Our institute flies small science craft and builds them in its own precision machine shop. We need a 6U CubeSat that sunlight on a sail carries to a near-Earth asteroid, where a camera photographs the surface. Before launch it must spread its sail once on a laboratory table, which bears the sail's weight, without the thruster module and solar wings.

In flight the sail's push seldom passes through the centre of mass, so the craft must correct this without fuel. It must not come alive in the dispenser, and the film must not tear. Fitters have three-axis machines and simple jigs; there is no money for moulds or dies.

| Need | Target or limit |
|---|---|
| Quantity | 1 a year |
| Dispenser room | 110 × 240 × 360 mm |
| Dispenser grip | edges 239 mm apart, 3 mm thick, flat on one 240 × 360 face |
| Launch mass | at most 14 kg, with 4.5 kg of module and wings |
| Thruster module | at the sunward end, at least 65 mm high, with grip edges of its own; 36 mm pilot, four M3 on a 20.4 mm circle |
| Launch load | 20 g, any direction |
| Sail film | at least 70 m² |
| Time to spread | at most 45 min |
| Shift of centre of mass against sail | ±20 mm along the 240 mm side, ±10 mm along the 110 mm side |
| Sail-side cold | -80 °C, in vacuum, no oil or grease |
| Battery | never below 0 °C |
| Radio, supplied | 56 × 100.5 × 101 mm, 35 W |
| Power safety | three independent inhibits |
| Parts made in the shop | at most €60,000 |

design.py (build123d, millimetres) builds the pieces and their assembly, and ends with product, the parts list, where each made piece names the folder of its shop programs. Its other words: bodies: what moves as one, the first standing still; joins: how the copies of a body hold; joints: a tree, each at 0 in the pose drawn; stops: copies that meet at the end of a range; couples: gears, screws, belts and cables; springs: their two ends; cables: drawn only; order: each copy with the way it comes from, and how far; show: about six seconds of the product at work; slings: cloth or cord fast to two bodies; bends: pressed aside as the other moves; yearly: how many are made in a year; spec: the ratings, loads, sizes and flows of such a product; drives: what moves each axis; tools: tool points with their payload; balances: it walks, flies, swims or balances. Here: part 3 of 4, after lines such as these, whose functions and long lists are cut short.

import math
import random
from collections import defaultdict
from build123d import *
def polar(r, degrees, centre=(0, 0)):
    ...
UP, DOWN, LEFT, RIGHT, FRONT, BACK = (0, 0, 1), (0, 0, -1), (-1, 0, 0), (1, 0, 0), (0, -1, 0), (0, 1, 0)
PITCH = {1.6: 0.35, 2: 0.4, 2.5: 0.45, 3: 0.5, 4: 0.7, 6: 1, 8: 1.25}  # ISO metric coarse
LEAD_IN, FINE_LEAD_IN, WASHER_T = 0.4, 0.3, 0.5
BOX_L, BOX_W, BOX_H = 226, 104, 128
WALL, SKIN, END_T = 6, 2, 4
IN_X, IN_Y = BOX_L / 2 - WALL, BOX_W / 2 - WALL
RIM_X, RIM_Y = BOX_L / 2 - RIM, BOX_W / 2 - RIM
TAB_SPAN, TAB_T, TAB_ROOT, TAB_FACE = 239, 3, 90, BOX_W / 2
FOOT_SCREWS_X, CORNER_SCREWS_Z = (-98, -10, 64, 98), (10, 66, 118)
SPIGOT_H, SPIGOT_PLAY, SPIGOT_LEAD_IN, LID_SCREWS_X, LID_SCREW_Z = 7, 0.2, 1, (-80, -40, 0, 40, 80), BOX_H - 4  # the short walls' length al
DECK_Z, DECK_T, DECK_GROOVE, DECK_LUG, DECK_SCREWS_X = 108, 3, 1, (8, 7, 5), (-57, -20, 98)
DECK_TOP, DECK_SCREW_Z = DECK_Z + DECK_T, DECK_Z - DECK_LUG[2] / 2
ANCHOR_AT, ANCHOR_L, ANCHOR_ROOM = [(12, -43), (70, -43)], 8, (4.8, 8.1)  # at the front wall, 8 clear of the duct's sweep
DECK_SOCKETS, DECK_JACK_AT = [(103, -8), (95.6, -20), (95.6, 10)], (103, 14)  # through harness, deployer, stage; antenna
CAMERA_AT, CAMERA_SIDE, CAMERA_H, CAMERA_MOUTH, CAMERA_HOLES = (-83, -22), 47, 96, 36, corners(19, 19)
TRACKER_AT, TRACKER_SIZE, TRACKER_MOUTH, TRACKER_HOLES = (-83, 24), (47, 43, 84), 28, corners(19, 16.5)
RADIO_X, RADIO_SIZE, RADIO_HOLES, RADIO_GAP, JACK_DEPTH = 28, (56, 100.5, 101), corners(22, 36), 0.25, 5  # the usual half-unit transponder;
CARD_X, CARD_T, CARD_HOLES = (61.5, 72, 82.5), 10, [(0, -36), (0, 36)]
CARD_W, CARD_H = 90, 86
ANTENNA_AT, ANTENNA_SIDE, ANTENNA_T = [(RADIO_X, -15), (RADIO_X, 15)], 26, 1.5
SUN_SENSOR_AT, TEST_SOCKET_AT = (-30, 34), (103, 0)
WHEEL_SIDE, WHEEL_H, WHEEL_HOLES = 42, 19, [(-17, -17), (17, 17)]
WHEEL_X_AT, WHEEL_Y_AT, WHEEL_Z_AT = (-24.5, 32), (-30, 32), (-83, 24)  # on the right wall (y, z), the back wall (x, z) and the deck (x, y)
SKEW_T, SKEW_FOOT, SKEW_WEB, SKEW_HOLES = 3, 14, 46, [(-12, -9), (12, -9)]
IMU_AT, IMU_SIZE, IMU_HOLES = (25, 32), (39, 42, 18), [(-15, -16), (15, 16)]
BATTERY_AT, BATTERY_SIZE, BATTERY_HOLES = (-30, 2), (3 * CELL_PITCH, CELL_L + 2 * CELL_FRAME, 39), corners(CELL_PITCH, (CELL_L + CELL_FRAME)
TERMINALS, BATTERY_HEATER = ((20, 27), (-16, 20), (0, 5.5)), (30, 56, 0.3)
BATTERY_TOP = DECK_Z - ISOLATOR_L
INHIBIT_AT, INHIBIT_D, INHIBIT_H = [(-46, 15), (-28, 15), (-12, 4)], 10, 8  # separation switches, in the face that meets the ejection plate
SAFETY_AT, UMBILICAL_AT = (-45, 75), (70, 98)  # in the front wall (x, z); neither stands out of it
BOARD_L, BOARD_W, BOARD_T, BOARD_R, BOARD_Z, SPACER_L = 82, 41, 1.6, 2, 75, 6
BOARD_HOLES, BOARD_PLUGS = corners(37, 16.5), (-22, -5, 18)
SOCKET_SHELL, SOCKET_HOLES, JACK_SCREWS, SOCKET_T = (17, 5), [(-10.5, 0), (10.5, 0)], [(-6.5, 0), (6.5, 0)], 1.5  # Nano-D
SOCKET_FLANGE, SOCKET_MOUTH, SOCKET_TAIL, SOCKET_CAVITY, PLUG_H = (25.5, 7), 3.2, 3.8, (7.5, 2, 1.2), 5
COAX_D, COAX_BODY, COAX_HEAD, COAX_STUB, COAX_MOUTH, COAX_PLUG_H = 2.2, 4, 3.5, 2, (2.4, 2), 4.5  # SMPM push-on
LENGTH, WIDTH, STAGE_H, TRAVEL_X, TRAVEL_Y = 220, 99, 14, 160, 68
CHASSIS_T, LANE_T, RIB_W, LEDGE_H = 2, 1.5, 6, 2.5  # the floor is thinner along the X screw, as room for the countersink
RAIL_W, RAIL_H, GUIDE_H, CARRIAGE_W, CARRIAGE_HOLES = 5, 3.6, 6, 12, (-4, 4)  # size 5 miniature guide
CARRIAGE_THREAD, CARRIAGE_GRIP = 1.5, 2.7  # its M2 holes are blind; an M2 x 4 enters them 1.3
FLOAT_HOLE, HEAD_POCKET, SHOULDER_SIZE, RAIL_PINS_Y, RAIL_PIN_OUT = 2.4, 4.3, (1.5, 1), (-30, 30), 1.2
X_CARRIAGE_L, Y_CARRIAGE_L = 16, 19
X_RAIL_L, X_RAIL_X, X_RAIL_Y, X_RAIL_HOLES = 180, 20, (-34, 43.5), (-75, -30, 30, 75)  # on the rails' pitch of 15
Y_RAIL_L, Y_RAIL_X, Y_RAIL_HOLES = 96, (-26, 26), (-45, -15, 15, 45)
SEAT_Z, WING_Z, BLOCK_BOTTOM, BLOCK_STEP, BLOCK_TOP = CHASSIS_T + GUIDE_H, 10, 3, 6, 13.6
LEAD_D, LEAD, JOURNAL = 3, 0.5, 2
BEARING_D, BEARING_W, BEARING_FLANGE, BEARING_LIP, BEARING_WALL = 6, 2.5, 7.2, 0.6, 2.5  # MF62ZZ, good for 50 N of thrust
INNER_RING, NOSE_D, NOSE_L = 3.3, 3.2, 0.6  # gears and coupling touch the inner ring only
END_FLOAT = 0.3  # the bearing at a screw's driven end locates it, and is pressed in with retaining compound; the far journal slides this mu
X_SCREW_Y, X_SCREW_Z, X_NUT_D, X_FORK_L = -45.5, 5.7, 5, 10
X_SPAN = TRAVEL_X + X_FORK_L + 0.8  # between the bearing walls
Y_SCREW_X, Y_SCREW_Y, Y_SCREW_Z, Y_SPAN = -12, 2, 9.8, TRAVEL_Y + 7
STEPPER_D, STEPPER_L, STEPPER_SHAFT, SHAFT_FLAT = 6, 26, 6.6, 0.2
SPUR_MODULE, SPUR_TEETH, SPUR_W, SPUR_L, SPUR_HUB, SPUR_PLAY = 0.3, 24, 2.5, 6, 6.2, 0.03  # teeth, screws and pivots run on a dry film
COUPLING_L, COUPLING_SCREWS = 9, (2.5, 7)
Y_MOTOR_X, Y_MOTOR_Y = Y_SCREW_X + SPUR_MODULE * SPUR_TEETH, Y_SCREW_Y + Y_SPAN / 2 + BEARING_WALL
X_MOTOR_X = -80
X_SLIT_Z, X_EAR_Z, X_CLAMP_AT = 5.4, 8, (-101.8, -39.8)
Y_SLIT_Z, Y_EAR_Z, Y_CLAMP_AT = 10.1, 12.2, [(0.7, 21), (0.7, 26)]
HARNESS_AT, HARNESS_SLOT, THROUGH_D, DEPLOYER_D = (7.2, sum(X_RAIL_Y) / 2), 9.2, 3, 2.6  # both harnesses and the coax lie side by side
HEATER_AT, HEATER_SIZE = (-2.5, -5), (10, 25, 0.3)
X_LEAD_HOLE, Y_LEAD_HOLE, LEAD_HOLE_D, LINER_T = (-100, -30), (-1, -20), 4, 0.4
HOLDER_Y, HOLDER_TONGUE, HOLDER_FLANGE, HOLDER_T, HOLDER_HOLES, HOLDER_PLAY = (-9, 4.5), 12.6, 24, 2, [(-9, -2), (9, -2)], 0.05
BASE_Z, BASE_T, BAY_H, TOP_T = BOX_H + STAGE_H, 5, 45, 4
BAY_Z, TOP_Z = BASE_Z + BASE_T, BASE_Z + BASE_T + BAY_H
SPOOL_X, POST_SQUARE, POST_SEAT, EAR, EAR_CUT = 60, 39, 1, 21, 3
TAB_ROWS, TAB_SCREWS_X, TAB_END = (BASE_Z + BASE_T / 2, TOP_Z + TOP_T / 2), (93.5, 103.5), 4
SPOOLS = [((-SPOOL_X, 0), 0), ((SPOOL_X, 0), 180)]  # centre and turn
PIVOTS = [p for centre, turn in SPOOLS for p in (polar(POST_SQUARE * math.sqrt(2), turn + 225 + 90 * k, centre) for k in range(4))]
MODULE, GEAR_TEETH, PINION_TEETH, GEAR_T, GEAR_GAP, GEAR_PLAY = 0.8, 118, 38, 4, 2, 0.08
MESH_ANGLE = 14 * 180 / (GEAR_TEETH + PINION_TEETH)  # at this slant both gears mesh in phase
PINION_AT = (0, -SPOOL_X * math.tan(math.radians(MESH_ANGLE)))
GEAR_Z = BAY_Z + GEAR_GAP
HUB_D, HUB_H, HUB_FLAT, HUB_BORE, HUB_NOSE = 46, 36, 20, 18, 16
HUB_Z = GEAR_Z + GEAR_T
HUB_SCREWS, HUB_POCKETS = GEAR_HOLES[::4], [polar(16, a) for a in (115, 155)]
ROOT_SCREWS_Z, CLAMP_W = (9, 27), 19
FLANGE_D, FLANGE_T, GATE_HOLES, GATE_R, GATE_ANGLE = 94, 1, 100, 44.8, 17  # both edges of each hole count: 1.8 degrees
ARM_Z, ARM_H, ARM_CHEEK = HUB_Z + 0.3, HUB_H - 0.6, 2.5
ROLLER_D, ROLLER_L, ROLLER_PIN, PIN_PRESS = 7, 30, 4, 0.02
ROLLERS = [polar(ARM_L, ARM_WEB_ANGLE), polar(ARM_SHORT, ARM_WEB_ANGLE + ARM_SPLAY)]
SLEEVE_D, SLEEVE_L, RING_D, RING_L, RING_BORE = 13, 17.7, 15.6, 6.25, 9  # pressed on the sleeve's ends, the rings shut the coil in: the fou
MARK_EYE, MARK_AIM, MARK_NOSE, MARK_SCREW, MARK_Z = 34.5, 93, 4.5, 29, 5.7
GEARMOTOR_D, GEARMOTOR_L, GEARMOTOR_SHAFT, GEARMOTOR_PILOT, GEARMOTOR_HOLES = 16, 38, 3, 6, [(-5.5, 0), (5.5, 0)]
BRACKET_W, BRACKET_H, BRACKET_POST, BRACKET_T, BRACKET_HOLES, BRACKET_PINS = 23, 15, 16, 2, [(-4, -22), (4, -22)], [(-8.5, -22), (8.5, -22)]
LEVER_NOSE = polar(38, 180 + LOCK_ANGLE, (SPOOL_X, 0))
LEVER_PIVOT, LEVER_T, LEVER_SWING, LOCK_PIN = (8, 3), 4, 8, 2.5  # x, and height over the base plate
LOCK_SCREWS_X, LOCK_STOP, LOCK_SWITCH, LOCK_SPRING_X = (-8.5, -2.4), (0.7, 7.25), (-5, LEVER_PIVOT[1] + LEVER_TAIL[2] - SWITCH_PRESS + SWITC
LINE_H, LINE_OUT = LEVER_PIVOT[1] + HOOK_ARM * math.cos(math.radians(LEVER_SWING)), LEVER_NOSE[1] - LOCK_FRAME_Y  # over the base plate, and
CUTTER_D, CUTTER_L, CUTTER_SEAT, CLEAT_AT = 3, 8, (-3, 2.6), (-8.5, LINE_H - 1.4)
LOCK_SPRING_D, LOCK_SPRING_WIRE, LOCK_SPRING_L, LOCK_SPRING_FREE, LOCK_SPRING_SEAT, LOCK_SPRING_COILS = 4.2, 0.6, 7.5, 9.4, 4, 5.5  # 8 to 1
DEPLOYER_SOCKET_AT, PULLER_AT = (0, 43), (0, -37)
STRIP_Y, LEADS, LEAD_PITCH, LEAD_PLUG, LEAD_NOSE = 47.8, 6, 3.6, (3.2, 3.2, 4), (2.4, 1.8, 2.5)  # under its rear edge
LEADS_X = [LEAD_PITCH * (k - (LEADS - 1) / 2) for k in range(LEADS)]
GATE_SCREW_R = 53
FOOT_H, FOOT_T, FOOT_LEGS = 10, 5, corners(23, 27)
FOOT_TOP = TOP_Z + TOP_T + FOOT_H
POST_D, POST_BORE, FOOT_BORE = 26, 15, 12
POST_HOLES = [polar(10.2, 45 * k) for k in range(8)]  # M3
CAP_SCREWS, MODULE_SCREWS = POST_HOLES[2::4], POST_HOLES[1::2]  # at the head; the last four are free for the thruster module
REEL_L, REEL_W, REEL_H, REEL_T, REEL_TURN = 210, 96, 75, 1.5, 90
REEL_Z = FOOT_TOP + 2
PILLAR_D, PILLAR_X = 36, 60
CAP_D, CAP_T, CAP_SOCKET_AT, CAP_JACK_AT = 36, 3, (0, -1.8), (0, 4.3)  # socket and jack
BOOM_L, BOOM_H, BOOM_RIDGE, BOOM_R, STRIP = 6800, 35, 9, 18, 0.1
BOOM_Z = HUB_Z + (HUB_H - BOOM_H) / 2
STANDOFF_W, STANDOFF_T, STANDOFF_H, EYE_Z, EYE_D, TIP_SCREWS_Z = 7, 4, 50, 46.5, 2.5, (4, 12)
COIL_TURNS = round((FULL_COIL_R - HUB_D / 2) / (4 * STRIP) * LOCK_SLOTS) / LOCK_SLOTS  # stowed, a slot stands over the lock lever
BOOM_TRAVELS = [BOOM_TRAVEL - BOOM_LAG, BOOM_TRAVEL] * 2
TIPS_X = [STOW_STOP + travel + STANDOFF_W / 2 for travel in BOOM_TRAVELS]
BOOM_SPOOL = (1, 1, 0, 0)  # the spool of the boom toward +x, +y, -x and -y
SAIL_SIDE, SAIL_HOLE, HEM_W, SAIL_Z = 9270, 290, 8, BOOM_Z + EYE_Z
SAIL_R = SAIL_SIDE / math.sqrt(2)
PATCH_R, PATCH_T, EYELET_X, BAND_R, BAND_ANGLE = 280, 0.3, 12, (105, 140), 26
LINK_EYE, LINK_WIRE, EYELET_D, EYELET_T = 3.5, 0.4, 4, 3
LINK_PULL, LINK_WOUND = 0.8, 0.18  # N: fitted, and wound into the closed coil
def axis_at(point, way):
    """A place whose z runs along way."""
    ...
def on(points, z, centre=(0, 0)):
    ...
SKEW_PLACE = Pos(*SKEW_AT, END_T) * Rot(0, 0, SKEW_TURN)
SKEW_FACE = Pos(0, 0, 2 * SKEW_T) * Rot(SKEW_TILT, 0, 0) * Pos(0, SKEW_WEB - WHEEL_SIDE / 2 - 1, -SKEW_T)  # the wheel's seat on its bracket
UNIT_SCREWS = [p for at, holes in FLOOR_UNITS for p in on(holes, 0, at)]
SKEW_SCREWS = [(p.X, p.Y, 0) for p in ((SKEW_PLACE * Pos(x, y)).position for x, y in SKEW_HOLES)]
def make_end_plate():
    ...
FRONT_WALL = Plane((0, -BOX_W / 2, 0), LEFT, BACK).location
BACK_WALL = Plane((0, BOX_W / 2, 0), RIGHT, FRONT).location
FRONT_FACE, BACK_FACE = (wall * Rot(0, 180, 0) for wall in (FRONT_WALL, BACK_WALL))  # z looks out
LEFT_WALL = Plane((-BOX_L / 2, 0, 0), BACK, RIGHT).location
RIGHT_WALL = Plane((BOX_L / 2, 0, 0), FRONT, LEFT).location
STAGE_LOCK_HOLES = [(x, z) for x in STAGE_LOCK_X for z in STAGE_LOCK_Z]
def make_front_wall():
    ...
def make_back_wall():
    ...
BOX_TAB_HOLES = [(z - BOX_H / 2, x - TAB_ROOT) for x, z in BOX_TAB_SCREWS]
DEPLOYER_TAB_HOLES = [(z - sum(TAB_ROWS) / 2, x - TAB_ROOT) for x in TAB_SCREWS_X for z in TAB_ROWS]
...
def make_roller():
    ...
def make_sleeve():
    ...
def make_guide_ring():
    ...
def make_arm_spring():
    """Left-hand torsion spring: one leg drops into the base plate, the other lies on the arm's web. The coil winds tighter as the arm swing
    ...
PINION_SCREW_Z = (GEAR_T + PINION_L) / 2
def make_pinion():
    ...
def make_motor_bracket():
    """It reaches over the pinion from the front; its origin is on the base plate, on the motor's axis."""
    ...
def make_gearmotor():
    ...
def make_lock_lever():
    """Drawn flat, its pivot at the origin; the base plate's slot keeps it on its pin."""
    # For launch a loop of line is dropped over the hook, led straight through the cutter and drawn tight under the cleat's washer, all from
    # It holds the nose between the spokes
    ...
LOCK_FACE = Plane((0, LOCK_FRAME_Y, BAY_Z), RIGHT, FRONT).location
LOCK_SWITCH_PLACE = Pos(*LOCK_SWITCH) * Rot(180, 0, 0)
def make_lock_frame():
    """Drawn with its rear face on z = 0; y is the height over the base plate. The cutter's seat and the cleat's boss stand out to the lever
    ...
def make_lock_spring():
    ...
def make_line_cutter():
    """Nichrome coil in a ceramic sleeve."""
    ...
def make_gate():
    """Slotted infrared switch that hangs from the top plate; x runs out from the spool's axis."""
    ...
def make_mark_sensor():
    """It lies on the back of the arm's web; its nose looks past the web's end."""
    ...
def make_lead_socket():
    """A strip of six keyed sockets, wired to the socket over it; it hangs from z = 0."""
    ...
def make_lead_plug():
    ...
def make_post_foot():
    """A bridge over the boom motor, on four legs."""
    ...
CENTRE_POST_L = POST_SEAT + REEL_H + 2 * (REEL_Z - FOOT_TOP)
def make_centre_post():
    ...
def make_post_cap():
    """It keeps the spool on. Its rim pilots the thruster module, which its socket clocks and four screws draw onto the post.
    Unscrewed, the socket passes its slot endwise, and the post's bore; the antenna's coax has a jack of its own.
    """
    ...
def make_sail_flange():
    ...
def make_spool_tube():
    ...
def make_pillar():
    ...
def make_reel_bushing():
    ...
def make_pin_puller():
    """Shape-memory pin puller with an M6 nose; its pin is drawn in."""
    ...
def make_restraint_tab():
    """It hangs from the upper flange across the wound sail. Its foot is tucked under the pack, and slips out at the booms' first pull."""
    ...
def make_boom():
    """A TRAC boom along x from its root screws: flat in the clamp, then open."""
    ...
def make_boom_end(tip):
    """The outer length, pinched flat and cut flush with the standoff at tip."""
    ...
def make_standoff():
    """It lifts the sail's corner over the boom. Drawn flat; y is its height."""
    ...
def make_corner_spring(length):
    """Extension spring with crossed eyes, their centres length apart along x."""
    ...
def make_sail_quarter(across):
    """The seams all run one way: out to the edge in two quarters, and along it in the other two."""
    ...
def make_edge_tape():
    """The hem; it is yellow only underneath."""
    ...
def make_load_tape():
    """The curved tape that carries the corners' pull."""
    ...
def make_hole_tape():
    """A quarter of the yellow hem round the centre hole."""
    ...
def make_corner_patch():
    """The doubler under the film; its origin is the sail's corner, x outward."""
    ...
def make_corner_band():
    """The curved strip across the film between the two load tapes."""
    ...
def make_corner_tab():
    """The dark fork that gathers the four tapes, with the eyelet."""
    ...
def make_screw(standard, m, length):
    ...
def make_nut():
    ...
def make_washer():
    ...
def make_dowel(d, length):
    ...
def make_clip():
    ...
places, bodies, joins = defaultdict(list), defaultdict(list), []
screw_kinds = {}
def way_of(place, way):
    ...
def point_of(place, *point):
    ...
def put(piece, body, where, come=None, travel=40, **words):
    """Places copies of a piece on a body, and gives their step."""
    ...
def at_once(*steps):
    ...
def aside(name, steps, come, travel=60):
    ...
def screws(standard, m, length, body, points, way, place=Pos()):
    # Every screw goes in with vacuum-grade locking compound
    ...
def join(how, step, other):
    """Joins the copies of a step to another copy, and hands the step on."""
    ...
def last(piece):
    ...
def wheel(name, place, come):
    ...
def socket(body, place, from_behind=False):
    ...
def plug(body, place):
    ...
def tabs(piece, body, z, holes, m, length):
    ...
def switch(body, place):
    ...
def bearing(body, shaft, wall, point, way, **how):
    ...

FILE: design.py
def box_steps():
    skew = SKEW_PLACE * SKEW_FACE
    board = [RIGHT_WALL * Pos(0, BOARD_Z, WALL + SPACER_L + k * (SPACER_L + BOARD_T)) for k in range(2)]
    spacers = lambda place: put("Spacer", "bus", [place * Pos(x, y, -SPACER_L) for x, y in BOARD_HOLES], LEFT)
    wheel_x, imu = (RIGHT_WALL * Pos(-y, z, WALL) for y, z in (WHEEL_X_AT, IMU_AT))
    wheel_y, wheel_z = BACK_WALL * Pos(*WHEEL_Y_AT, WALL), Pos(*WHEEL_Z_AT, DECK_Z) * Rot(180, 0, 0)
    outlets, jack = [Pos(*at, DECK_Z - SOCKET_T) * Rot(0, 0, 90) for at in DECK_SOCKETS], Pos(*DECK_JACK_AT, DECK_TOP)
    wall_screws = lambda y, way: [screws("ISO10642", 2.5, 10, "bus", [(x, y * RIM_Y, 0) for x in FOOT_SCREWS_X], UP),
                                  screws("ISO10642", 2.5, 12, "bus", [(x, y * BOX_W / 2, z) for x in (-RIM_X, RIM_X) for z in CORNER_SCREWS_Z], way)]
    deck_screws = lambda y, way: screws("ISO10642", 2.5, 12, "bus", [(x, y * BOX_W / 2, DECK_SCREW_Z) for x in DECK_SCREWS_X], way)
    deck = lambda: [
        put("Battery", "bus", Pos(*BATTERY_AT, BATTERY_TOP)), join("glue", put("Battery heater", "bus", Pos(*BATTERY_AT, BATTERY_TOP), UP), "Battery-1"),
        put("Battery isolator", "bus", [Pos(p) for p in on(BATTERY_HOLES, BATTERY_TOP, BATTERY_AT)], UP), put("Deck", "bus", Pos(0, 0, DECK_Z), UP),
        screws("ISO10642", 3, 14, "bus", on(BATTERY_HOLES, DECK_TOP, BATTERY_AT), DOWN),
        wheel("wheel z", wheel_z, DOWN), screws("ISO10642", 3, 8, "bus", WHEEL_Z_SCREWS, DOWN, Pos(0, 0, DECK_Z)),
        *[step for place in outlets for step in socket("bus", place, from_behind=True)], put("Coax jack", "bus", jack, UP),
        join("glue", put("Cable anchor", "bus", [Pos(*p, DECK_TOP) for p in ANCHOR_AT], UP), "Deck-1")]
    return [
        put("End plate", "bus", Pos()),
        join("glue", put("Patch antenna", "bus", [Pos(*p) for p in ANTENNA_AT], DOWN), "End plate-1"),
        put("Sun sensor", "bus", Pos(*SUN_SENSOR_AT, END_T), UP),
        put("Separation switch", "bus", [Pos(*p, END_T) for p in INHIBIT_AT], UP),
        *socket("bus", Pos(*TEST_SOCKET_AT, END_T + SOCKET_T) * Rot(0, 0, 90) * Rot(180, 0, 0), from_behind=True),
        at_once(put("Camera", "bus", Pos(*CAMERA_AT, END_T), UP), put("Star tracker", "bus", Pos(*TRACKER_AT, END_T)), put("Transponder", "bus", Pos(RADIO_X, 0, END_T)),
                *[put(card, "bus", Pos(x, 0, END_T)) for card, x in zip(("Flight computer", "Power unit", "Interface card"), CARD_X)]),
        *aside("skew wheel", [put("Wheel bracket", "bus", SKEW_PLACE), wheel("skew wheel", skew, way_of(skew, UP)), screws("ISO4762", 3, 8, "bus", on(WHEEL_HOLES, -SKEW_T), UP, skew)], UP, 100),
        screws("ISO10642", 3, 10, "bus", UNIT_SCREWS, UP),
        screws("ISO10642", 3, 8, "bus", SKEW_SCREWS, UP),
        *aside("right wall", [put("Right wall", "bus", RIGHT_WALL), wheel("wheel x", wheel_x, LEFT), put("Inertial unit", "bus", imu, LEFT),
                              screws("ISO10642", 3, 12, "bus", [point_of(p, x, y, -WALL) for p, holes in ((wheel_x, WHEEL_HOLES), (imu, IMU_HOLES)) for x, y in holes], LEFT),
                              spacers(board[0]), put("Controller board", "bus", board[0], LEFT), spacers(board[1]), put("Controller board", "bus", board[1], LEFT),
                              screws("ISO4762", 2.5, 20, "bus", on(BOARD_HOLES, BOARD_T), DOWN, board[1])], RIGHT),
        put("Left wall", "bus", LEFT_WALL, LEFT),
        *aside("front wall", [put("Front wall", "bus", FRONT_WALL), put("Safety switch", "bus", FRONT_WALL * Pos(-SAFETY_AT[0], SAFETY_AT[1], WALL), BACK),
                              *socket("bus", FRONT_FACE * Pos(*UMBILICAL_AT, -WALL - SOCKET_T), from_behind=True)], FRONT),
        *wall_screws(-1, BACK),
        *aside("deck", deck(), BACK, 110),
        deck_screws(-1, BACK),
        *aside("back wall", [put("Back wall", "bus", BACK_WALL), wheel("wheel y", wheel_y, FRONT), screws("ISO10642", 3, 12, "bus", on(WHEEL_HOLES, -WALL), UP, wheel_y)], BACK),
        *wall_screws(1, FRONT),
        deck_screws(1, FRONT),
        *[step for place in outlets for step in plug("bus", place)],
        join("press", put("Coax plug", "bus", jack, UP), "Coax jack-1"),
        *tabs("Box tab", "bus", BOX_H / 2, BOX_TAB_HOLES, 3, 8),
    ]


STAGE = Pos(0, 0, BOX_H)
X_SCREW_PLACE = STAGE * Plane((X_RAIL_X, X_SCREW_Y, X_SCREW_Z), UP, LEFT).location
X_MOTOR_PLACE = STAGE * Plane((X_MOTOR_X, X_SCREW_Y, X_SCREW_Z), UP, RIGHT).location
Y_SCREW_PLACE = STAGE * Plane((Y_SCREW_X, Y_SCREW_Y, Y_SCREW_Z), UP, BACK).location
Y_MOTOR_PLACE = STAGE * Plane((Y_MOTOR_X, Y_MOTOR_Y, Y_SCREW_Z), UP, BACK).location * Rot(0, 0, 180 / SPUR_TEETH)


def stage_steps():
    """The stage is built by itself, and goes under the finished deployer by four screws."""
    set_screw = lambda body, place, heights: screws("ISO4026", 1.6, 2, body, [(JOURNAL / 2 - SHAFT_FLAT + 2, 0, z) for z in heights], LEFT, place)
    clip = lambda body, place, span: put("Clip", body, place * Pos(0, 0, -span / 2 - BEARING_FACE - END_FLOAT - CLIP_T) * Rot(0, 0, 180), UP, 10)
    stepper = lambda body, rotor, place, come, clamp: at_once(join("clamp", put("Stage motor", body, place, come), clamp), put("Stage motor shaft", rotor, place))
    gears = [Y_SCREW_PLACE * Pos(0, 0, Y_SPAN / 2 + BEARING_FACE + NOSE_L), Y_MOTOR_PLACE * Pos(0, 0, BEARING_LIP + NOSE_L)]
    coupling = X_SCREW_PLACE * Pos(0, 0, X_SPAN / 2 + BEARING_FACE)
    x_guides = [STAGE * Pos(X_RAIL_X, y, CHASSIS_T) for y in X_RAIL_Y]
    x_wall = lambda x: point_of(STAGE, x, X_SCREW_Y, X_SCREW_Z)
    y_wall = lambda y: point_of(STAGE, Y_SCREW_X, y, Y_SCREW_Z)
    carrier = [
        put("Motor block", "motor block", STAGE),
        join("glue", put("Tape heater", "motor block", STAGE * Pos(*HEATER_AT, SEAT_Z), UP), "Motor block-1"),
        join("glue", put("Long grommet", "motor block", STAGE * Pos(*Y_LEAD_HOLE, BLOCK_BOTTOM), UP), "Motor block-1"),
        *switch("motor block", STAGE * Y_SWITCH_PLACE),
        stepper("motor block", "y rotor", Y_MOTOR_PLACE, BACK, "Motor block-1"),
        screws("ISO4762", 1.6, 6, "motor block", on(Y_CLAMP_AT, Y_EAR_Z), DOWN, STAGE),
        put("Y nut", "deployer", STAGE * Pos(Y_SCREW_X, Y_SCREW_Y, Y_SCREW_Z), UP),
        put("Y lead screw", "y screw", Y_SCREW_PLACE, BACK, 100),
        bearing("motor block", "y screw", "Motor block-1", y_wall(Y_WALLS[0]), FRONT, come=FRONT),
        bearing("motor block", "y screw", "Motor block-1", y_wall(Y_MOTOR_Y), BACK, come=BACK),
        clip("y screw", Y_SCREW_PLACE, Y_SPAN),
        put("Spur gear", "y screw", gears[0], BACK),
        put("Spur gear", "y rotor", gears[1], BACK),
        set_screw("y screw", gears[0], [SPUR_SCREW_Z]),
        set_screw("y rotor", gears[1], [SPUR_SCREW_Z]),
    ]
    stage = [
        put("Stage chassis", "bus", STAGE),
        join("glue", put("Short grommet", "bus", STAGE * Pos(*X_LEAD_HOLE), UP), "Stage chassis-1"),
        at_once(put("X rail", "bus", x_guides, UP), put("X carriage", "motor block", x_guides)),
        screws("ISO4762", 2, 5, "bus", on(X_RAIL_SCREWS, RAIL_SCREW_Z), UP, STAGE),
        *switch("bus", STAGE * X_SWITCH_PLACE),
        bearing("bus", "x screw", "Stage chassis-1", x_wall(X_WALLS[0]), LEFT, path=[[-4, 0, 0], [0, 0, 15]]),
        put("Coupling", "x screw", coupling, UP),
        stepper("bus", "x screw", X_MOTOR_PLACE, LEFT, "Stage chassis-1"),
        screws("ISO4762", 1.6, 6, "bus", on([X_CLAMP_AT], X_EAR_Z), DOWN, STAGE),
        *aside("motor block", carrier, UP),
        screws("ISO4762", 2, 4, "motor block", WING_SCREWS, DOWN, STAGE),
        put("X nut", "motor block", STAGE * Pos(X_RAIL_X, X_SCREW_Y, X_SCREW_Z), UP),
        put("X lead screw", "x screw", X_SCREW_PLACE, RIGHT, 200),
        bearing("bus", "x screw", "Stage chassis-1", x_wall(X_WALLS[1] + BEARING_WALL), RIGHT, come=RIGHT),
        clip("x screw", X_SCREW_PLACE, X_SPAN),
        set_screw("x screw", coupling, COUPLING_SCREWS),
    ]
    return [*aside("stage", stage, DOWN), screws("ISO4762", 2, 4, "motor block", SEAT_SCREWS, UP, STAGE)]


BOOM_PLACES = [Pos(*SPOOLS[n][0], BOOM_Z) * Rot(0, 0, 90 * k) * Pos(0, HUB_FLAT + STRIP) for k, n in enumerate(BOOM_SPOOL)]
LEVER_PLACE = LOCK_FACE * Pos(*LEVER_PIVOT, -LINE_OUT - LEVER_T / 2)
PINION_PHASE = 180 - MESH_ANGLE - (180 + GEAR_TEETH * MESH_ANGLE) / PINION_TEETH
MOTOR_PLACE = Pos(*PINION_AT, BAY_Z + BRACKET_H) * Rot(180, 0, 0)
PINION_PLACE = Pos(*PINION_AT, GEAR_Z) * Rot(0, 0, PINION_PHASE)
MARK_ARM, BOOM_ENDS = 1, ("Short boom end", "Boom end")


def spool_steps(n):
    place, body = SPOOL_PLACES[n], f"boom spool {n + 1}"
    steps = [put("Hub", body, place * Pos(0, 0, HUB_Z)), put("Spool gear", body, place * Pos(0, 0, GEAR_Z), DOWN),
             join("press", put("Spool bushing", body, place * Pos(0, 0, GEAR_Z), DOWN), last("Hub")), screws("ISO7380", 2.5, 10, body, on(HUB_SCREWS, GEAR_Z), UP, place)]
    for k in (k for k in range(4) if BOOM_SPOOL[k] == n):
        flat = Pos(*SPOOLS[n][0], HUB_Z) * Rot(0, 0, 90 * k + 90)
        steps += [at_once(put("Boom", "deployer", BOOM_PLACES[k], way_of(flat, RIGHT)), put(BOOM_ENDS[k % 2], f"tip {k + 1}", BOOM_PLACES[k])),
                  put("Root clamp", body, flat * Pos(0, 0, 0.2), way_of(flat, RIGHT)),
                  screws("ISO10642", 2.5, 8, body, [(HUB_D / 2 - CLAMP_SINK, 0, z) for z in ROOT_SCREWS_Z], LEFT, flat)]
    return aside(body, steps, UP, 70)


def arm_steps(k):
    place, body = ARM_PLACES[k], f"arm {k + 1}"
    inside, low = way_of(place, BACK), (ARM_H - SLEEVE_L) / 2
    steps = [put("Spring sleeve", body, place * Pos(0, 0, low)), put("Arm spring", body, place, UP),
             *[join("press", put("Guide ring", body, place * Pos(0, 0, z), come), last("Spring sleeve")) for z, come in ((low - RING_L, DOWN), (low + SLEEVE_L, UP))],
             put("Arm", body, place, inside),
             at_once(*[put("Roller", f"roller {2 * k + i + 1}", place * Pos(*p, (ARM_H - ROLLER_L) / 2), inside) for i, p in enumerate(ROLLERS)]),
             join("press", put("Roller pin", body, [place * Pos(*p) for p in ROLLERS], UP), last("Arm"))]
    if k == MARK_ARM:
        steps += [put("Mark sensor", body, place, way_of(place, FRONT)), screws("ISO4762", 1.6, 5, body, [(MARK_SCREW, ARM_WEB_Y - 3, MARK_Z)], BACK, place)]
    return aside(body, steps, UP, 70)


def deployer_steps():
    centres, top = [c for c, turn in SPOOLS], TOP_Z + TOP_T
    outlet = Pos(*DEPLOYER_SOCKET_AT, top)
    lock = [put("Lock frame", "deployer", LOCK_FACE),
            join("glue", put("Line cutter", "deployer", LOCK_FACE * axis_at((CUTTER_SEAT[1], LINE_H, -LINE_OUT), LEFT), RIGHT), "Lock frame-1"),
            join("press", put("Lock pin", "deployer", [LOCK_FACE * Pos(*p, -4) for p in (LEVER_PIVOT, LOCK_STOP)], BACK), "Lock frame-1"),
            put("Washer M2.5", "deployer", LOCK_FACE * Pos(*CLEAT_AT, -LINE_OUT - WASHER_T), BACK), screws("ISO7380", 2.5, 5, "deployer", [(*CLEAT_AT, -LINE_OUT - WASHER_T)], UP, LOCK_FACE),
            put("Lock lever", "lock lever", LEVER_PLACE, BACK), *switch("deployer", LOCK_FACE * LOCK_SWITCH_PLACE)]
    duct = [put("Duct holder", "deployer", Pos(*HARNESS_AT, BASE_Z)), join("glue", put("Harness grommet", "deployer", Pos(*HARNESS_AT), UP), "Duct holder-1")]
    y_guides = [STAGE * Pos(x, 0, STAGE_H) * Rot(0, 0, 90) * Rot(180, 0, 0) for x in Y_RAIL_X]
    base = [put("Base plate", "deployer", Pos(0, 0, BASE_Z)), join("press", put("Bracket pin", "deployer", [Pos(p) for p in on(BRACKET_PINS, BAY_Z - 4, PINION_AT)], UP), "Base plate-1"),
            join("press", put("Rail pin", "deployer", [Pos(p) for p in on(RAIL_PINS, BASE_Z - RAIL_PIN_OUT)], DOWN), "Base plate-1"),
            *aside("duct", duct, DOWN), screws("ISO10642", 2, 5, "deployer", on(HOLDER_HOLES, BASE_Z, HARNESS_AT), UP),
            at_once(put("Spool post", "deployer", [Pos(*c, BAY_Z - POST_SEAT) for c in centres], UP), put("Pivot post", "deployer", [Pos(*p, BAY_Z - POST_SEAT) for p in PIVOTS])),
            put("Lock spring", "deployer", Pos(LOCK_SPRING_X, LEVER_NOSE[1], BAY_Z - LOCK_SPRING_SEAT), UP), *aside("launch lock", lock, UP),
            screws("ISO10642", 2.5, 10, "deployer", on(PIVOTS + LOCK_SCREWS + SPOOL_POST_SCREWS, BASE_Z), UP),
            at_once(put("Y rail", "deployer", y_guides, DOWN), put("Y carriage", "motor block", y_guides)), screws("ISO4762", 2, 6, "deployer", on(RAIL_SCREWS, BASE_Z + RAIL_GRIP), DOWN)]
    drive = [put("Motor bracket", "deployer", Pos(*PINION_AT, BAY_Z)),
             at_once(put("Boom motor", "deployer", MOTOR_PLACE, UP), put("Boom motor shaft", "pinion", Pos(0, 0, BRACKET_H - GEAR_GAP) * PINION_PLACE * Rot(180, 0, 0))),
             screws("ISO7045", 2, 5, "deployer", on(GEARMOTOR_HOLES, BAY_Z + BRACKET_H - BRACKET_T, PINION_AT), UP), put("Pinion", "pinion", PINION_PLACE, DOWN),
             screws("ISO4026", 2.5, 3, "pinion", [(GEARMOTOR_SHAFT / 2 - 0.3 + 3, 0, PINION_SCREW_Z)], LEFT, PINION_PLACE)]
    steps = [*base, *aside("boom drive", drive, UP), screws("ISO4762", 2.5, 20, "deployer", on(BRACKET_HOLES, BAY_Z + BRACKET_POST, PINION_AT), DOWN),
             *spool_steps(1), *spool_steps(0), *[step for k in range(len(PIVOTS)) for step in arm_steps(k)]]
    for n, (flange, hub) in enumerate((("Encoder flange", "Hub-2"), ("Top flange", "Hub-1"))):
        face, body = SPOOL_PLACES[n] * Pos(0, 0, HUB_Z + HUB_H + FLANGE_T), f"boom spool {n + 1}"
        steps += [put(flange, body, face * Pos(0, 0, -FLANGE_T), UP), join("press", put("Spool bushing", body, face * Rot(180, 0, 0), UP), hub),
                  screws("ISO7380", 2.5, 6, body, on(HUB_SCREWS, 0), DOWN, face)]
    lid = [put("Top plate", "deployer", Pos(0, 0, TOP_Z)), join("glue", put("Lead socket", "deployer", Pos(0, STRIP_Y, TOP_Z), DOWN), "Top plate-1")]
    return [*steps, put("Infrared gate", "deployer", GATE_PLACE, path=[[*polar(5.5, GATE_ANGLE), 0], [0, 0, 20]]), *aside("top plate", lid, UP),
            screws("ISO10642", 2.5, 8, "deployer", on(PIVOTS, top), DOWN), screws("ISO4762", 2.5, 8, "deployer", on(SPOOL_POST_SCREWS, top), DOWN),
            screws("ISO4762", 2, 8, "deployer", [(GATE_SCREW_R, 0, TOP_T)], DOWN, GATE_PLACE), *socket("deployer", outlet), *plug("deployer", outlet),
            join("press", put("Lead plug", "deployer", [Pos(x, STRIP_Y, TOP_Z - LEAD_PLUG[2]) for x in LEADS_X], path=[[0, 0, -4], [0, 15, 0]]), "Lead socket-1"),
            *tabs("Deployer tab", "deployer", sum(TAB_ROWS) / 2, DEPLOYER_TAB_HOLES, 2.5, 10)]


def joining_steps():
    """Deployer and stage go onto the box together; every screw is driven from outside."""
    return [*aside("upper half", [*deployer_steps(), *stage_steps()], UP),
            *[screws("ISO10642", 2.5, 10, "bus", [(x, side * BOX_W / 2, LID_SCREW_Z) for x in LID_SCREWS_X], way) for side, way in ((-1, BACK), (1, FRONT))],
            put("Stage lock", "bus", BACK_FACE, BACK), screws("ISO10642", 3, 8, "bus", on(STAGE_LOCK_HOLES, TAB_T), DOWN, BACK_FACE)]


def reel_steps():
    reel, deck, head = Pos(0, 0, REEL_Z) * Rot(0, 0, REEL_TURN), FOOT_TOP - FOOT_T, FOOT_TOP - POST_SEAT + CENTRE_POST_L
    pillars = [(-PILLAR_X, 0), (PILLAR_X, 0)]
    post = [put("Post foot", "deployer", Pos(0, 0, TOP_Z + TOP_T)), join("glue", put("Post grommet", "deployer", Pos(0, 0, deck), UP), "Post foot-1"),
            put("Centre post", "deployer", Pos(0, 0, FOOT_TOP - POST_SEAT), UP),
            screws("ISO10642", 3, 10, "deployer", on(POST_HOLES, deck), UP), put("Pin puller", "deployer", Pos(*PULLER_AT, deck), DOWN)]
    spool = [put("Sail flange", "sail spool", reel),
             at_once(put("Spool tube", "sail spool", reel * Pos(0, 0, REEL_T), UP), put("Pillar", "sail spool", [reel * Pos(*p, REEL_T) for p in pillars])),
             put("Sail flange", "sail spool", reel * Pos(0, 0, REEL_H - REEL_T), UP),
             screws("ISO7380", 3, 10, "sail spool", on(pillars, 0), UP, reel), screws("ISO7380", 3, 10, "sail spool", on(pillars, REEL_H), DOWN, reel),
             join("press", put("Sail bushing", "sail spool", reel, DOWN), "Spool tube-1"),
             join("press", put("Sail bushing", "sail spool", reel * Pos(0, 0, REEL_H) * Rot(180, 0, 0), UP), "Spool tube-1"),
             *[join("glue", put("Restraint tab", "sail spool", [side * Pos(x, 0, REEL_T) for x in (-30, 30)], way_of(side, BACK)), "Sail flange-2") for side in (reel, reel * Rot(0, 0, 180))]]
    return [*aside("centre post", post, UP), screws("ISO10642", 3, 14, "deployer", on(FOOT_LEGS, FOOT_TOP), DOWN), *aside("sail spool", spool, UP, 100),
            put("Post cap", "deployer", Pos(0, 0, head), UP), screws("ISO10642", 3, 10, "deployer", on(CAP_SCREWS, head + CAP_T), DOWN),
            *socket("deployer", Pos(*CAP_SOCKET_AT, head + CAP_T)), put("Coax jack", "deployer", Pos(*CAP_JACK_AT, head + CAP_T), UP)]


CORNER_PLACES = [Rot(0, 0, 90 * k) * Pos(SAIL_R, 0, SAIL_Z) for k in range(4)]
QUARTERS = [f"{piece}-{n}" for n in (1, 2) for piece in ("Sail quarter", "Cross sail quarter")]


def link(k):
    """Place and length of a corner's spring, from the standoff's eye to the eyelet."""
    hooked = lambda hole, thickness: hole / 2 + math.sqrt((LINK_EYE - LINK_WIRE / 2) ** 2 - thickness**2 / 4)
    eye = (BOOM_PLACES[k] * Pos(TIPS_X[k] - hooked(EYE_D, STANDOFF_T), -STRIP - STANDOFF_T / 2, EYE_Z)).position
    eyelet = (CORNER_PLACES[k] * Pos(EYELET_X, 0)).position
    return Plane(eye, eyelet - eye, UP).location, (eyelet - eye).length - hooked(EYELET_D, EYELET_T)


def sail_steps():
    steps, tips = [], [f"tip {k + 1}" for k in range(4)]
    for tip, boom, x in zip(tips, BOOM_PLACES, TIPS_X):
        face = boom * Plane((x, -STRIP, 0), RIGHT, FRONT).location
        holes = [(0, z) for z in TIP_SCREWS_Z]
        steps += [put("Tip standoff", tip, face, way_of(face, UP)), screws("ISO4762", 2.5, 8, tip, on(holes, STANDOFF_T), DOWN, face),
                  put("Nut M2.5", tip, [face * Pos(*p, -2 * STRIP - 2) for p in holes], way_of(face, DOWN), 10)]
    steps.append(at_once(*[put("Corner patch", tip, place, UP) for tip, place in zip(tips, CORNER_PLACES)]))
    for k in range(4):  # the film comes taped; Z-folded, with its hole over the spool, it is wound on by hand, and only the wraps' friction joins the two
        place = Pos(0, 0, SAIL_Z) * Rot(0, 0, 90 * k - 45)
        film = at_once(put(QUARTERS[k][:-2], "deployer", place, UP, 400), put("Hole tape", "deployer", place))
        tapes = at_once(put("Edge tape", "deployer", place, UP, 400), put("Load tape", "deployer", place))
        for corner in (k + 1, (k + 1) % 4 + 1):
            joins.extend([QUARTERS[k], f"{piece}-{corner}", "glue"] for piece in ("Corner patch", "Corner band"))
            join("glue", tapes, f"Corner tab-{corner}")
        steps += [film, join("glue", tapes, QUARTERS[k])]
    steps.append(at_once(*[put("Corner band", tip, place, UP) for tip, place in zip(tips, CORNER_PLACES)]))
    for k, tip in enumerate(tips):
        steps.append(join("glue", put("Corner tab", tip, CORNER_PLACES[k], UP), f"Corner patch-{k + 1}"))
        spring = put(("Long", "Short")[k % 2] + " corner spring", tip, link(k)[0], in_place="opened")
        steps.append(join("linked", join("linked", spring, f"Tip standoff-{k + 1}"), f"Corner tab-{k + 1}"))
    return steps


wheel_places = {}
order = [*box_steps(), *joining_steps(), *reel_steps(), *sail_steps()]


def copies(piece, shape=None):
    shape = shape or make_screw(*screw_kinds[piece])
    return [place * shape for place in places[piece]]


if __name__ == "__main__":
    card = make_card()
    assembly = Compound(children=[
        *copies("End plate", make_end_plate()),  # End plate
        *copies("Patch antenna", make_antenna()),  # Patch antenna
        *copies("Sun sensor", make_sun_sensor()),  # Sun sensor
        *copies("Socket", make_socket()),  # Socket
        *copies("Plug", make_plug()),  # Plug
        *copies("Coax jack", make_coax_jack()),  # Coax jack
        *copies("Coax plug", make_coax_plug()),  # Coax plug
        *copies("Camera", make_camera()),  # Camera
        *copies("Star tracker", make_tracker()),  # Star tracker
        *copies("Transponder", make_radio()),  # Transponder
        *copies("Flight computer", card),  # Flight computer
        *copies("Power unit", card),  # Power unit
        *copies("Interface card", card),  # Interface card
        *copies("Wheel bracket", make_wheel_bracket()),  # Wheel bracket
        *copies("Wheel case", make_wheel_case()),  # Wheel case
        *copies("Flywheel", make_flywheel()),  # Flywheel
        *copies("Right wall", make_right_wall()),  # Right wall
        *copies("Inertial unit", make_imu()),  # Inertial unit
        *copies("Spacer", make_spacer()),  # Spacer
        *copies("Controller board", make_board()),  # Controller board
        *copies("Left wall", make_left_wall()),  # Left wall

        *copies("Back wall", make_back_wall()),  # Back wall
        *copies("Deck", make_deck()),  # Deck
        *copies("Cable anchor", make_cable_anchor()),  # Cable anchor
        *copies("Battery", make_battery()),  # Battery
        *copies("Battery heater", make_heater(BATTERY_HEATER)),  # Battery heater
        *copies("Battery isolator", make_isolator()),  # Battery isolator
        *copies("Front wall", make_front_wall()),  # Front wall
        *copies("Separation switch", make_inhibit()),  # Separation switch
        *copies("Safety switch", make_safety_switch()),  # Safety switch
        *copies("Box tab", make_box_tab()),  # Box tab
        *copies("Deployer tab", make_deployer_tab()),  # Deployer tab
        *copies("Stage lock", make_stage_lock()),  # Stage lock
        *copies("Motor block", make_motor_block()),  # Motor block
        *copies("Tape heater", make_heater(HEATER_SIZE)),  # Tape heater
        *copies("Long grommet", make_grommet(LEAD_HOLE_D, SEAT_Z - BLOCK_BOTTOM)),  # Long grommet
        *copies("Switch", make_switch()),  # Switch
        *copies("Switch leaf", make_switch_leaf()),  # Switch leaf
        *copies("Stage motor", make_stepper()),  # Stage motor
        *copies("Stage motor shaft", make_shaft(JOURNAL, STEPPER_SHAFT, SHAFT_FLAT)),  # Stage motor shaft
        *copies("Y nut", make_y_nut()),  # Y nut
        *copies("Y lead screw", make_lead_screw(Y_SPAN, NOSE_L + SPUR_L)),  # Y lead screw
        *copies("Bearing outer ring", make_outer_ring()),  # Bearing outer ring
        *copies("Bearing inner ring", make_inner_ring()),  # Bearing inner ring
        *copies("Clip", make_clip()),  # Clip
        *copies("Spur gear", make_spur()),  # Spur gear
        *copies("X nut", make_x_nut()),  # X nut
        *copies("Stage chassis", make_chassis()),  # Stage chassis
        *copies("Short grommet", make_grommet(LEAD_HOLE_D, CHASSIS_T)),  # Short grommet
        *copies("X rail", make_rail(X_RAIL_L, X_RAIL_HOLES)),  # X rail
        *copies("X carriage", make_carriage(X_CARRIAGE_L)),  # X carriage
        *copies("Coupling", make_coupling()),  # Coupling
        *copies("X lead screw", make_lead_screw(X_SPAN, 4)),  # X lead screw
        *copies("Y rail", make_rail(Y_RAIL_L, Y_RAIL_HOLES)),  # Y rail
        *copies("Y carriage", make_carriage(Y_CARRIAGE_L)),  # Y carriage
        *copies("Lock frame", make_lock_frame()),  # Lock frame
        *copies("Lock pin", make_dowel(LOCK_PIN, 8)),  # Lock pin
        *copies("Bracket pin", make_dowel(LOCK_PIN, 8)),  # Bracket pin
        *copies("Rail pin", make_dowel(LOCK_PIN, 6)),  # Rail pin
        *copies("Washer M2.5", make_washer()),  # Washer M2.5
        *copies("Line cutter", make_line_cutter()),  # Line cutter
        *copies("Lock lever", make_lock_lever()),  # Lock lever
        *copies("Base plate", make_base_plate()),  # Base plate
        *copies("Duct holder", make_duct_holder()),  # Duct holder
        *copies("Harness grommet", make_harness_grommet()),  # Harness grommet
        *copies("Spool post", make_spool_post()),  # Spool post
        *copies("Pivot post", make_pivot_post()),  # Pivot post
        *copies("Lock spring", make_lock_spring()),  # Lock spring
        *copies("Motor bracket", make_motor_bracket()),  # Motor bracket
        *copies("Boom motor", make_gearmotor()),  # Boom motor
        *copies("Boom motor shaft", make_shaft(GEARMOTOR_SHAFT, 12.5, 0.3)),  # Boom motor shaft
        *copies("Pinion", make_pinion()),  # Pinion
        *copies("Hub", make_hub()),  # Hub
        *copies("Spool gear", make_spool_gear()),  # Spool gear
        *copies("Spool bushing", make_spool_bushing()),  # Spool bushing
        *copies("Boom", make_boom()),  # Boom
        *copies("Boom end", make_boom_end(TIPS_X[1])),  # Boom end
        *copies("Short boom end", make_boom_end(TIPS_X[0])),  # Short boom end
        *copies("Root clamp", make_root_clamp()),  # Root clamp
        *copies("Spring sleeve", make_sleeve()),  # Spring sleeve
        *copies("Arm spring", make_arm_spring()),  # Arm spring
        *copies("Arm", make_arm()),  # Arm
        *copies("Guide ring", make_guide_ring()),  # Guide ring
        *copies("Roller", make_roller()),  # Roller
        *copies("Roller pin", make_dowel(ROLLER_PIN, 35)),  # Roller pin
        *copies("Mark sensor", make_mark_sensor()),  # Mark sensor
        *copies("Encoder flange", make_encoder_flange()),  # Encoder flange
        *copies("Top flange", make_top_flange()),  # Top flange
        *copies("Infrared gate", make_gate()),  # Infrared gate
        *copies("Top plate", make_top_plate()),  # Top plate
        *copies("Lead socket", make_lead_socket()),  # Lead socket
        *copies("Lead plug", make_lead_plug()),  # Lead plug
        *copies("Post foot", make_post_foot()),  # Post foot
        *copies("Post grommet", make_grommet(FOOT_BORE, FOOT_T - POST_SEAT)),  # Post grommet
        *copies("Centre post", make_centre_post()),  # Centre post
        *copies("Pin puller", make_pin_puller()),  # Pin puller
        *copies("Sail flange", make_sail_flange()),  # Sail flange
        *copies("Restraint tab", make_restraint_tab()),  # Restraint tab
        *copies("Spool tube", make_spool_tube()),  # Spool tube
        *copies("Pillar", make_pillar()),  # Pillar
        *copies("Sail bushing", make_reel_bushing()),  # Sail bushing
        *copies("Post cap", make_post_cap()),  # Post cap
        *copies("Tip standoff", make_standoff()),  # Tip standoff
        *copies("Nut M2.5", make_nut()),  # Nut M2.5
        *copies("Corner patch", make_corner_patch()),  # Corner patch
        *copies("Sail quarter", make_sail_quarter(RIGHT)),  # Sail quarter
        *copies("Cross sail quarter", make_sail_quarter(BACK)),  # Cross sail quarter
        *copies("Edge tape", make_edge_tape()),  # Edge tape
        *copies("Load tape", make_load_tape()),  # Load tape
        *copies("Hole tape", make_hole_tape()),  # Hole tape
        *copies("Corner tab", make_corner_tab()),  # Corner tab
        *copies("Corner band", make_corner_band()),  # Corner band
        *copies("Long corner spring", make_corner_spring(link(0)[1])),  # Long corner spring
        *copies("Short corner spring", make_corner_spring(link(1)[1])),  # Short corner spring
        *copies("Button screw M2.5x10"),  # Button screw M2.5x10
        *copies("Button screw M2.5x5"),  # Button screw M2.5x5
        *copies("Button screw M2.5x6"),  # Button screw M2.5x6
        *copies("Button screw M3x10"),  # Button screw M3x10
        *copies("Cap screw M1.6x4"),  # Cap screw M1.6x4
        *copies("Cap screw M1.6x5"),  # Cap screw M1.6x5
        *copies("Cap screw M1.6x6"),  # Cap screw M1.6x6
        *copies("Cap screw M1.6x8"),  # Cap screw M1.6x8
        *copies("Cap screw M2.5x20"),  # Cap screw M2.5x20
        *copies("Cap screw M2.5x8"),  # Cap screw M2.5x8
        *copies("Cap screw M2x4"),  # Cap screw M2x4
        *copies("Cap screw M2x5"),  # Cap screw M2x5
        *copies("Cap screw M2x6"),  # Cap screw M2x6
        *copies("Cap screw M2x8"),  # Cap screw M2x8
        *copies("Cap screw M3x8"),  # Cap screw M3x8
        *copies("Pan screw M2x5"),  # Pan screw M2x5
        *copies("Set screw M1.6x2"),  # Set screw M1.6x2
        *copies("Set screw M2.5x3"),  # Set screw M2.5x3
        *copies("Sunk screw M2.5x10"),  # Sunk screw M2.5x10
        *copies("Sunk screw M2.5x12"),  # Sunk screw M2.5x12
        *copies("Sunk screw M2.5x8"),  # Sunk screw M2.5x8
        *copies("Sunk screw M2x5"),  # Sunk screw M2x5
        *copies("Sunk screw M3x10"),  # Sunk screw M3x10
        *copies("Sunk screw M3x12"),  # Sunk screw M3x12
        *copies("Sunk screw M3x14"),  # Sunk screw M3x14
        *copies("Sunk screw M3x8"),  # Sunk screw M3x8
    ])


# ---------------------------------------------------------------- the product
def made(folder, material, finish, **words):
    return {"folder": folder, "material": material, "finish": finish, **words}


def unit(name, grams, finish, material="aluminium 6061-T6", **words):
    return {"bought": name, "grams": grams, "finish": finish, "material": material, **words}


def threads(m, starts, way, length, male=False, pitch=None):
    return [{"male": male, "d": m, "pitch": pitch or PITCH[m], "from": list(p), "to": [a + b * length for a, b in zip(p, way)]} for p in starts]


def hinge(name, body, place, point=(0, 0, 0), **words):
    return {"name": name, "type": "hinge", "on": body, "moves": name, "at": point_of(place, *point), "axis": way_of(place, UP), **words}


def lead_screw(span, grams):
    length = span + 2 * SHOULDER - END_FLOAT
    return unit(f"lead screw M3 x 0.5, {length:.1f} long, with 2 mm journals", grams, "stainless steel", STEEL, threads=threads(LEAD_D, [(0, 0, (END_FLOAT - length) / 2)], UP, length, True))


def corner_spring(k, grams):
    fitted = link(k)[1]
    coils = round(0.72 * fitted)
    return unit(f"extension spring {LINK_WIRE} x {2 * LINK_EYE + LINK_WIRE} with crossed eyes, {coils} coils, {coils * LINK_WIRE + 2 * LINK_EYE:.0f} free, {LINK_WOUND} N wound in, {LINK_PULL} N at {fitted:.0f} fitted",
                grams, "blackened steel", "stainless steel 304")


def lay(body, d, *points):
    """A cable's way on one body, from corner to corner, each corner rounded to three and a half diameters."""
    points = [Vector(p) for p in points]
    ways = [(b - a).normalized() for a, b in zip(points, points[1:])]
    stops = [(points[0], ways[0])]
    for corner, before, after in zip(points[1:], ways, ways[1:]):
        reach = 3.5 * d * math.tan(math.radians(before.get_angle(after)) / 2)
        stops += [(corner - before * reach, before), (corner + after * reach, after)]
    return [[body, [round(v, 2) for v in point], [round(v, 4) for v in way]] for point, way in [*stops, (points[-1], ways[-1])]]


def cable(d, *ways):
    """Each way is a body and its corners; between two ways the cable hangs free."""
    return {"d": d, "finish": WHITE, "through": [stop for body, *points in ways for stop in lay(body, d, *points)]}


AL, AL7, STEEL, POM = "aluminium 6061-T6", "aluminium 7075-T6", "stainless steel 303", "acetal (POM)"
BARE, GREY, DARK, GOLD, WHITE, BLACK = "aluminium", "grey anodised aluminium", "black anodised aluminium", "gold anodised aluminium", "white plastic", "black plastic"
SAIL = "solar sail, 86 m2 of aluminised polyimide film 2.5 um, in one piece with its tapes and corners"
WHEEL = "reaction wheel 15 mN m s with its brushless motor and driver, 12 V 1 W"
STEPPER = "stepper motor 6 mm, 3 V 0.1 A, with planetary gearhead 64:1"
GEARMOTOR = "stepper motor 15 mm, 12 V 0.08 A, with planetary gearhead 249:1"
BEARING, SWITCH = "flanged ball bearing MF62ZZ, 2 x 6 x 2.5, dry-lubricated", "subminiature leaf switch 30 V 0.5 A, tripping within 0.3 mm, with 2 mm of overtravel"
GUIDE_X, GUIDE_Y = (f"miniature linear ball guide size 5, {length} long, its rail tapped through, with a {carriage} mm carriage tapped {CARRIAGE_THREAD} deep" for length, carriage in ((X_RAIL_L, X_CARRIAGE_L), (Y_RAIL_L, Y_CARRIAGE_L)))
unit_threads = lambda holes, way=UP: threads(3, on(holes, 0), way, UNIT_THREAD)
rail_threads = lambda holes: threads(2, [(x, 0, 0) for x in holes], UP, RAIL_H)
carriage_threads = threads(2, CARRIAGE_TOP, DOWN, CARRIAGE_THREAD)
# Mm of boom for a degree of spool, at the coil's mean radius. The true feed falls from 0.65 on the full coil to 0.4 on the hub
FEEDS = [travel / (360 * COIL_TURNS) for travel in BOOM_TRAVELS]
RATIO = GEAR_TEETH / PINION_TEETH
STOWED = math.floor(360 * COIL_TURNS * RATIO)

# Supply and signals
#   Battery 11.1 V, good for 12 A -> power unit, 100 W. All fourteen loads at once take 88 W: 10.9 A from a nearly flat pack of 9 V.
#   Three solid-state inhibits in the power unit, 15 A each, are off unless their switch closes: the three separation switches, and the safety switch in series with the third, carry only these signals.
#     One inhibit lies in the battery's plus lead and one in its return, each with a second pole in the array's lead; the third lies behind the point where all sources meet.
#     Any one of the three so keeps battery and array off every outlet.
#   On the table the first two separation switches are open, and a recess frees the third's plunger: the power unit is fed and commanded by the umbilical socket in the front wall, through the third inhibit, so the safety pin cuts that feed too.
#     The test rack's stop button lies in a loop through the umbilical; open, it trips every outlet, whatever feeds the bus.
#   The socket in the end plate charges the battery in the dispenser, and reads its voltage and thermistor, by a lead of its own to the pack's charge terminal:
#     1 A, fused at 2 A, ahead of all inhibits. Its other lead is the interface card's test line.
#   Every load has a latching current limiter of its own in the power unit, so a fault takes out nothing else; two outlets are spare. Load / limit:
#     12 V: transponder 3 / 4.5 A; deployer board 1.3 / 2 A; stage board 0.4 / 0.8 A; thruster socket 1 / 2 A; each wheel 0.1 / 0.3 A; battery heater 0.4 / 0.8 A.
#     5 V: computer 0.6 / 1.2 A, which restarts by itself; camera 0.6 / 1.2 A; star tracker and inertial unit each 0.3 / 0.6 A; interface card 0.2 / 0.5 A.
#     The outlets of wheels and sensors pass through the interface card; the sun sensor goes to one of its inputs.
#   Each wheel has its own driver and speed sensor, on a serial line of the interface card, as have both controller boards.
#   On both boards the drivers' sense resistors hold each winding to 0.1 A, and outputs 1 and 2 are dead until the interface card pulls the board's arming line.
#   Stage board: driver A and input A -> X motor and X home switch; driver B, output 1, input B -> Y motor, heater, Y home switch; all by the rear plug on the deck.
#   Deployer board (next to the wall): driver B -> boom motor; outputs 1 and 2 -> line cutter and pin puller, 1 A in turn, armed for 2 s each before the motor starts;
#     inputs B, C and D -> infrared gate, mark sensor and lock switch. The deployer harness has a plug at each end, on the deck and on the top plate,
#     and each of the six leads a plug of its own under the top plate's rear edge.
#   Two short coaxial feeds join the patch antennas to the transponder over them. The wings' antenna has its own coax, from the jack in the post's cap to the jack in the deck, and on to the transponder.
#   The through harness takes array power from the socket on the centre post to its plug on the deck, and on to the power unit.
#     Its thruster commands branch off there to the interface card; the branch is left out
CARD_TOP, BOARD_TOP, RADIO_FACE = END_T + CARD_H, BOARD_Z + BOARD_W / 2, RADIO_X + RADIO_SIZE[0] / 2
COMPUTER_X, POWER_X, INTERFACE_X = CARD_X
PLUG_X = [IN_X - SPACER_L - BOARD_T - 2.1 - k * (SPACER_L + BOARD_T) for k in range(2)]
PLUG_Y = [-x for x in BOARD_PLUGS]
LANE_Z, JUMPER_Z, TERMINAL_X = DECK_Z - 1.6, CARD_TOP + 6, BATTERY_AT[0] + TERMINALS[0][1]  # leads cross the transponder side by side, under the deck
(SAFETY_X, SAFETY_Z), INHIBIT_Z, TEST_Z = SAFETY_AT, END_T + INHIBIT_H / 2, END_T + SOCKET_T + SOCKET_TAIL
(INHIBIT_1, INHIBIT_Y), (INHIBIT_2, _), (INHIBIT_3, INHIBIT_3_Y) = INHIBIT_AT
(THROUGH_X, THROUGH_Y), (DEPLOYER_X, DEPLOYER_Y), (STAGE_X, STAGE_Y) = DECK_SOCKETS
TAIL_Z, PLUG_END = DECK_Z - SOCKET_T - SOCKET_TAIL, SOCKET_SHELL[0] / 2
# Both harnesses and the coax are laced into one band, which stands on edge and so bends only in plan: the front wall guides it, and it rolls along that wall in one loop
# of 160, enough for the stage's whole travel. It rises into the duct at over three diameters' radius. The stage's thin leads keep over it. The loops are drawn lying still
BAND_Y, BAND_Z, LOOP_X, LEAD_Z = -IN_Y + 2.2, [DECK_TOP + z for z in (1.55, 4.4, 6.85)], -54, BOX_H - SPIGOT_H - 0.6
DUCT_X = [HARNESS_AT[0] + x for x in (2.45, -0.4, -2.85)]
HEAD_Z, PLUG_Z = FOOT_TOP - POST_SEAT + CENTRE_POST_L, TOP_Z + TOP_T + SOCKET_MOUTH + 2


def jumper(start, end, y):
    return cable(1.4, ("bus", (start, y, CARD_TOP), (start, y, JUMPER_Z), (end, y, JUMPER_Z), (end, y, CARD_TOP)))


def to_radio(d, x, y, z):
    return cable(d, ("bus", (x, y, CARD_TOP), (x, y, z), (RADIO_FACE, y, z)))


def lane(d, card, y, x, *points):
    """From the top of a card, over the transponder as far as x."""
    return cable(d, ("bus", (card, y, CARD_TOP), (card, y, LANE_Z), (x, y, LANE_Z), *points))


def band(d, k, start, *points):
    """From a plug on the deck, along the front wall, round the loop and up the duct."""
    y, z, x = HARNESS_AT[1], BAND_Z[k], DUCT_X[k]
    return cable(d, ("bus", start, (start[0], BAND_Y, z), (LOOP_X, BAND_Y, z), (LOOP_X, y, z), (LOOP_X + 20, y, z)), ("deployer", (-5, y, z), (x, y, z), *[(x, y, points[0]), *points[1:]]))


def x_lead(dx, y, *points):
    """From the stage's plug, staked under the chassis's rear rib, to the hole at its left end."""
    x, start = STAGE_X + dx, STAGE_Y + PLUG_END - 0.1
    return cable(0.8, ("bus", (x, start, DECK_TOP + 2.5), (x, start + 4, DECK_TOP + 2.5), (x, y, LEAD_Z), (points[0][0], y, LEAD_Z), (*points[0][:2], LEAD_Z), *points))


def to_plug(k, z, *points):
    return ("deployer", *[(*p, z) if len(p) == 2 else p for p in points], (LEADS_X[k], STRIP_Y, z), (LEADS_X[k], STRIP_Y, TOP_Z - 2 * LEAD_PLUG[2]))


on_skew = lambda *point: point_of(wheel_places["skew wheel"], *point)
cables = [
    lane(2.4, POWER_X - 2, -4, TERMINAL_X), lane(2.4, POWER_X - 2, -8, TERMINAL_X), lane(0.8, POWER_X, -12, TERMINAL_X),  # battery: plus, return, thermistor
    lane(1, POWER_X, -17, BATTERY_AT[0], (BATTERY_AT[0], -17, BATTERY_TOP + BATTERY_HEATER[2])),
    cable(1.4, ("bus", (TEST_SOCKET_AT[0], 2, TEST_Z), (TEST_SOCKET_AT[0], 2, 99.5), (POWER_X, 2, 99.5), (COMPUTER_X, 2, LANE_Z), (TERMINAL_X, 2, LANE_Z))),  # charge lead
    cable(1.4, ("bus", (TEST_SOCKET_AT[0], -1, TEST_Z), (TEST_SOCKET_AT[0], -1, 22), (INTERFACE_X + 2, -1, 22))),
    lane(0.8, POWER_X + 4.2, -42, -5, (-5, -42, SAFETY_Z), (SAFETY_X + INHIBIT_D / 2, -42, SAFETY_Z)),
    lane(0.8, POWER_X + 4.2, -43.5, -3, (-3, -43.5, INHIBIT_Z), (-3, INHIBIT_3_Y, INHIBIT_Z), (INHIBIT_3 + INHIBIT_D / 2, INHIBIT_3_Y, INHIBIT_Z)),  # joined in series with the one above in the power unit's plug
    lane(0.8, POWER_X, 41.7, -3, (-3, 41.7, INHIBIT_Z), (-3, INHIBIT_Y, INHIBIT_Z), (INHIBIT_2 + INHIBIT_D / 2, INHIBIT_Y, INHIBIT_Z)),
    lane(0.8, POWER_X, 42.7, -5, (-5, 42.7, INHIBIT_Z), (-5, 24, INHIBIT_Z), (INHIBIT_1, 24, INHIBIT_Z), (INHIBIT_1, INHIBIT_Y + INHIBIT_D / 2, INHIBIT_Z)),
    cable(2.2, ("bus", (UMBILICAL_AT[0], SOCKET_T + SOCKET_TAIL - IN_Y, UMBILICAL_AT[1]), (UMBILICAL_AT[0], -32, UMBILICAL_AT[1]), (UMBILICAL_AT[0], -32, CARD_TOP))),
    *[cable(COAX_D, ("bus", (*p, ANTENNA_T + 0.2), (*p, END_T + JACK_DEPTH))) for p in ANTENNA_AT],
    to_radio(2, POWER_X, 34, CARD_TOP + 8), to_radio(1.4, COMPUTER_X, 20, JUMPER_Z),
    jumper(POWER_X, COMPUTER_X, 28), jumper(POWER_X, INTERFACE_X, 9), jumper(POWER_X, INTERFACE_X, 6), jumper(COMPUTER_X, INTERFACE_X, -23),
    lane(1.4, INTERFACE_X, -26, CAMERA_AT[0], (CAMERA_AT[0], -26, END_T + CAMERA_H)),
    lane(1, INTERFACE_X, 26, -60.5, (-60.5, 26, END_T + TRACKER_SIZE[2])),
    lane(1, INTERFACE_X, 30, WHEEL_Z_AT[0] + WHEEL_SIDE / 2),
    lane(1, INTERFACE_X, 43.7, -13, (-13, 43.7, WHEEL_Y_AT[1] + WHEEL_SIDE / 2)),
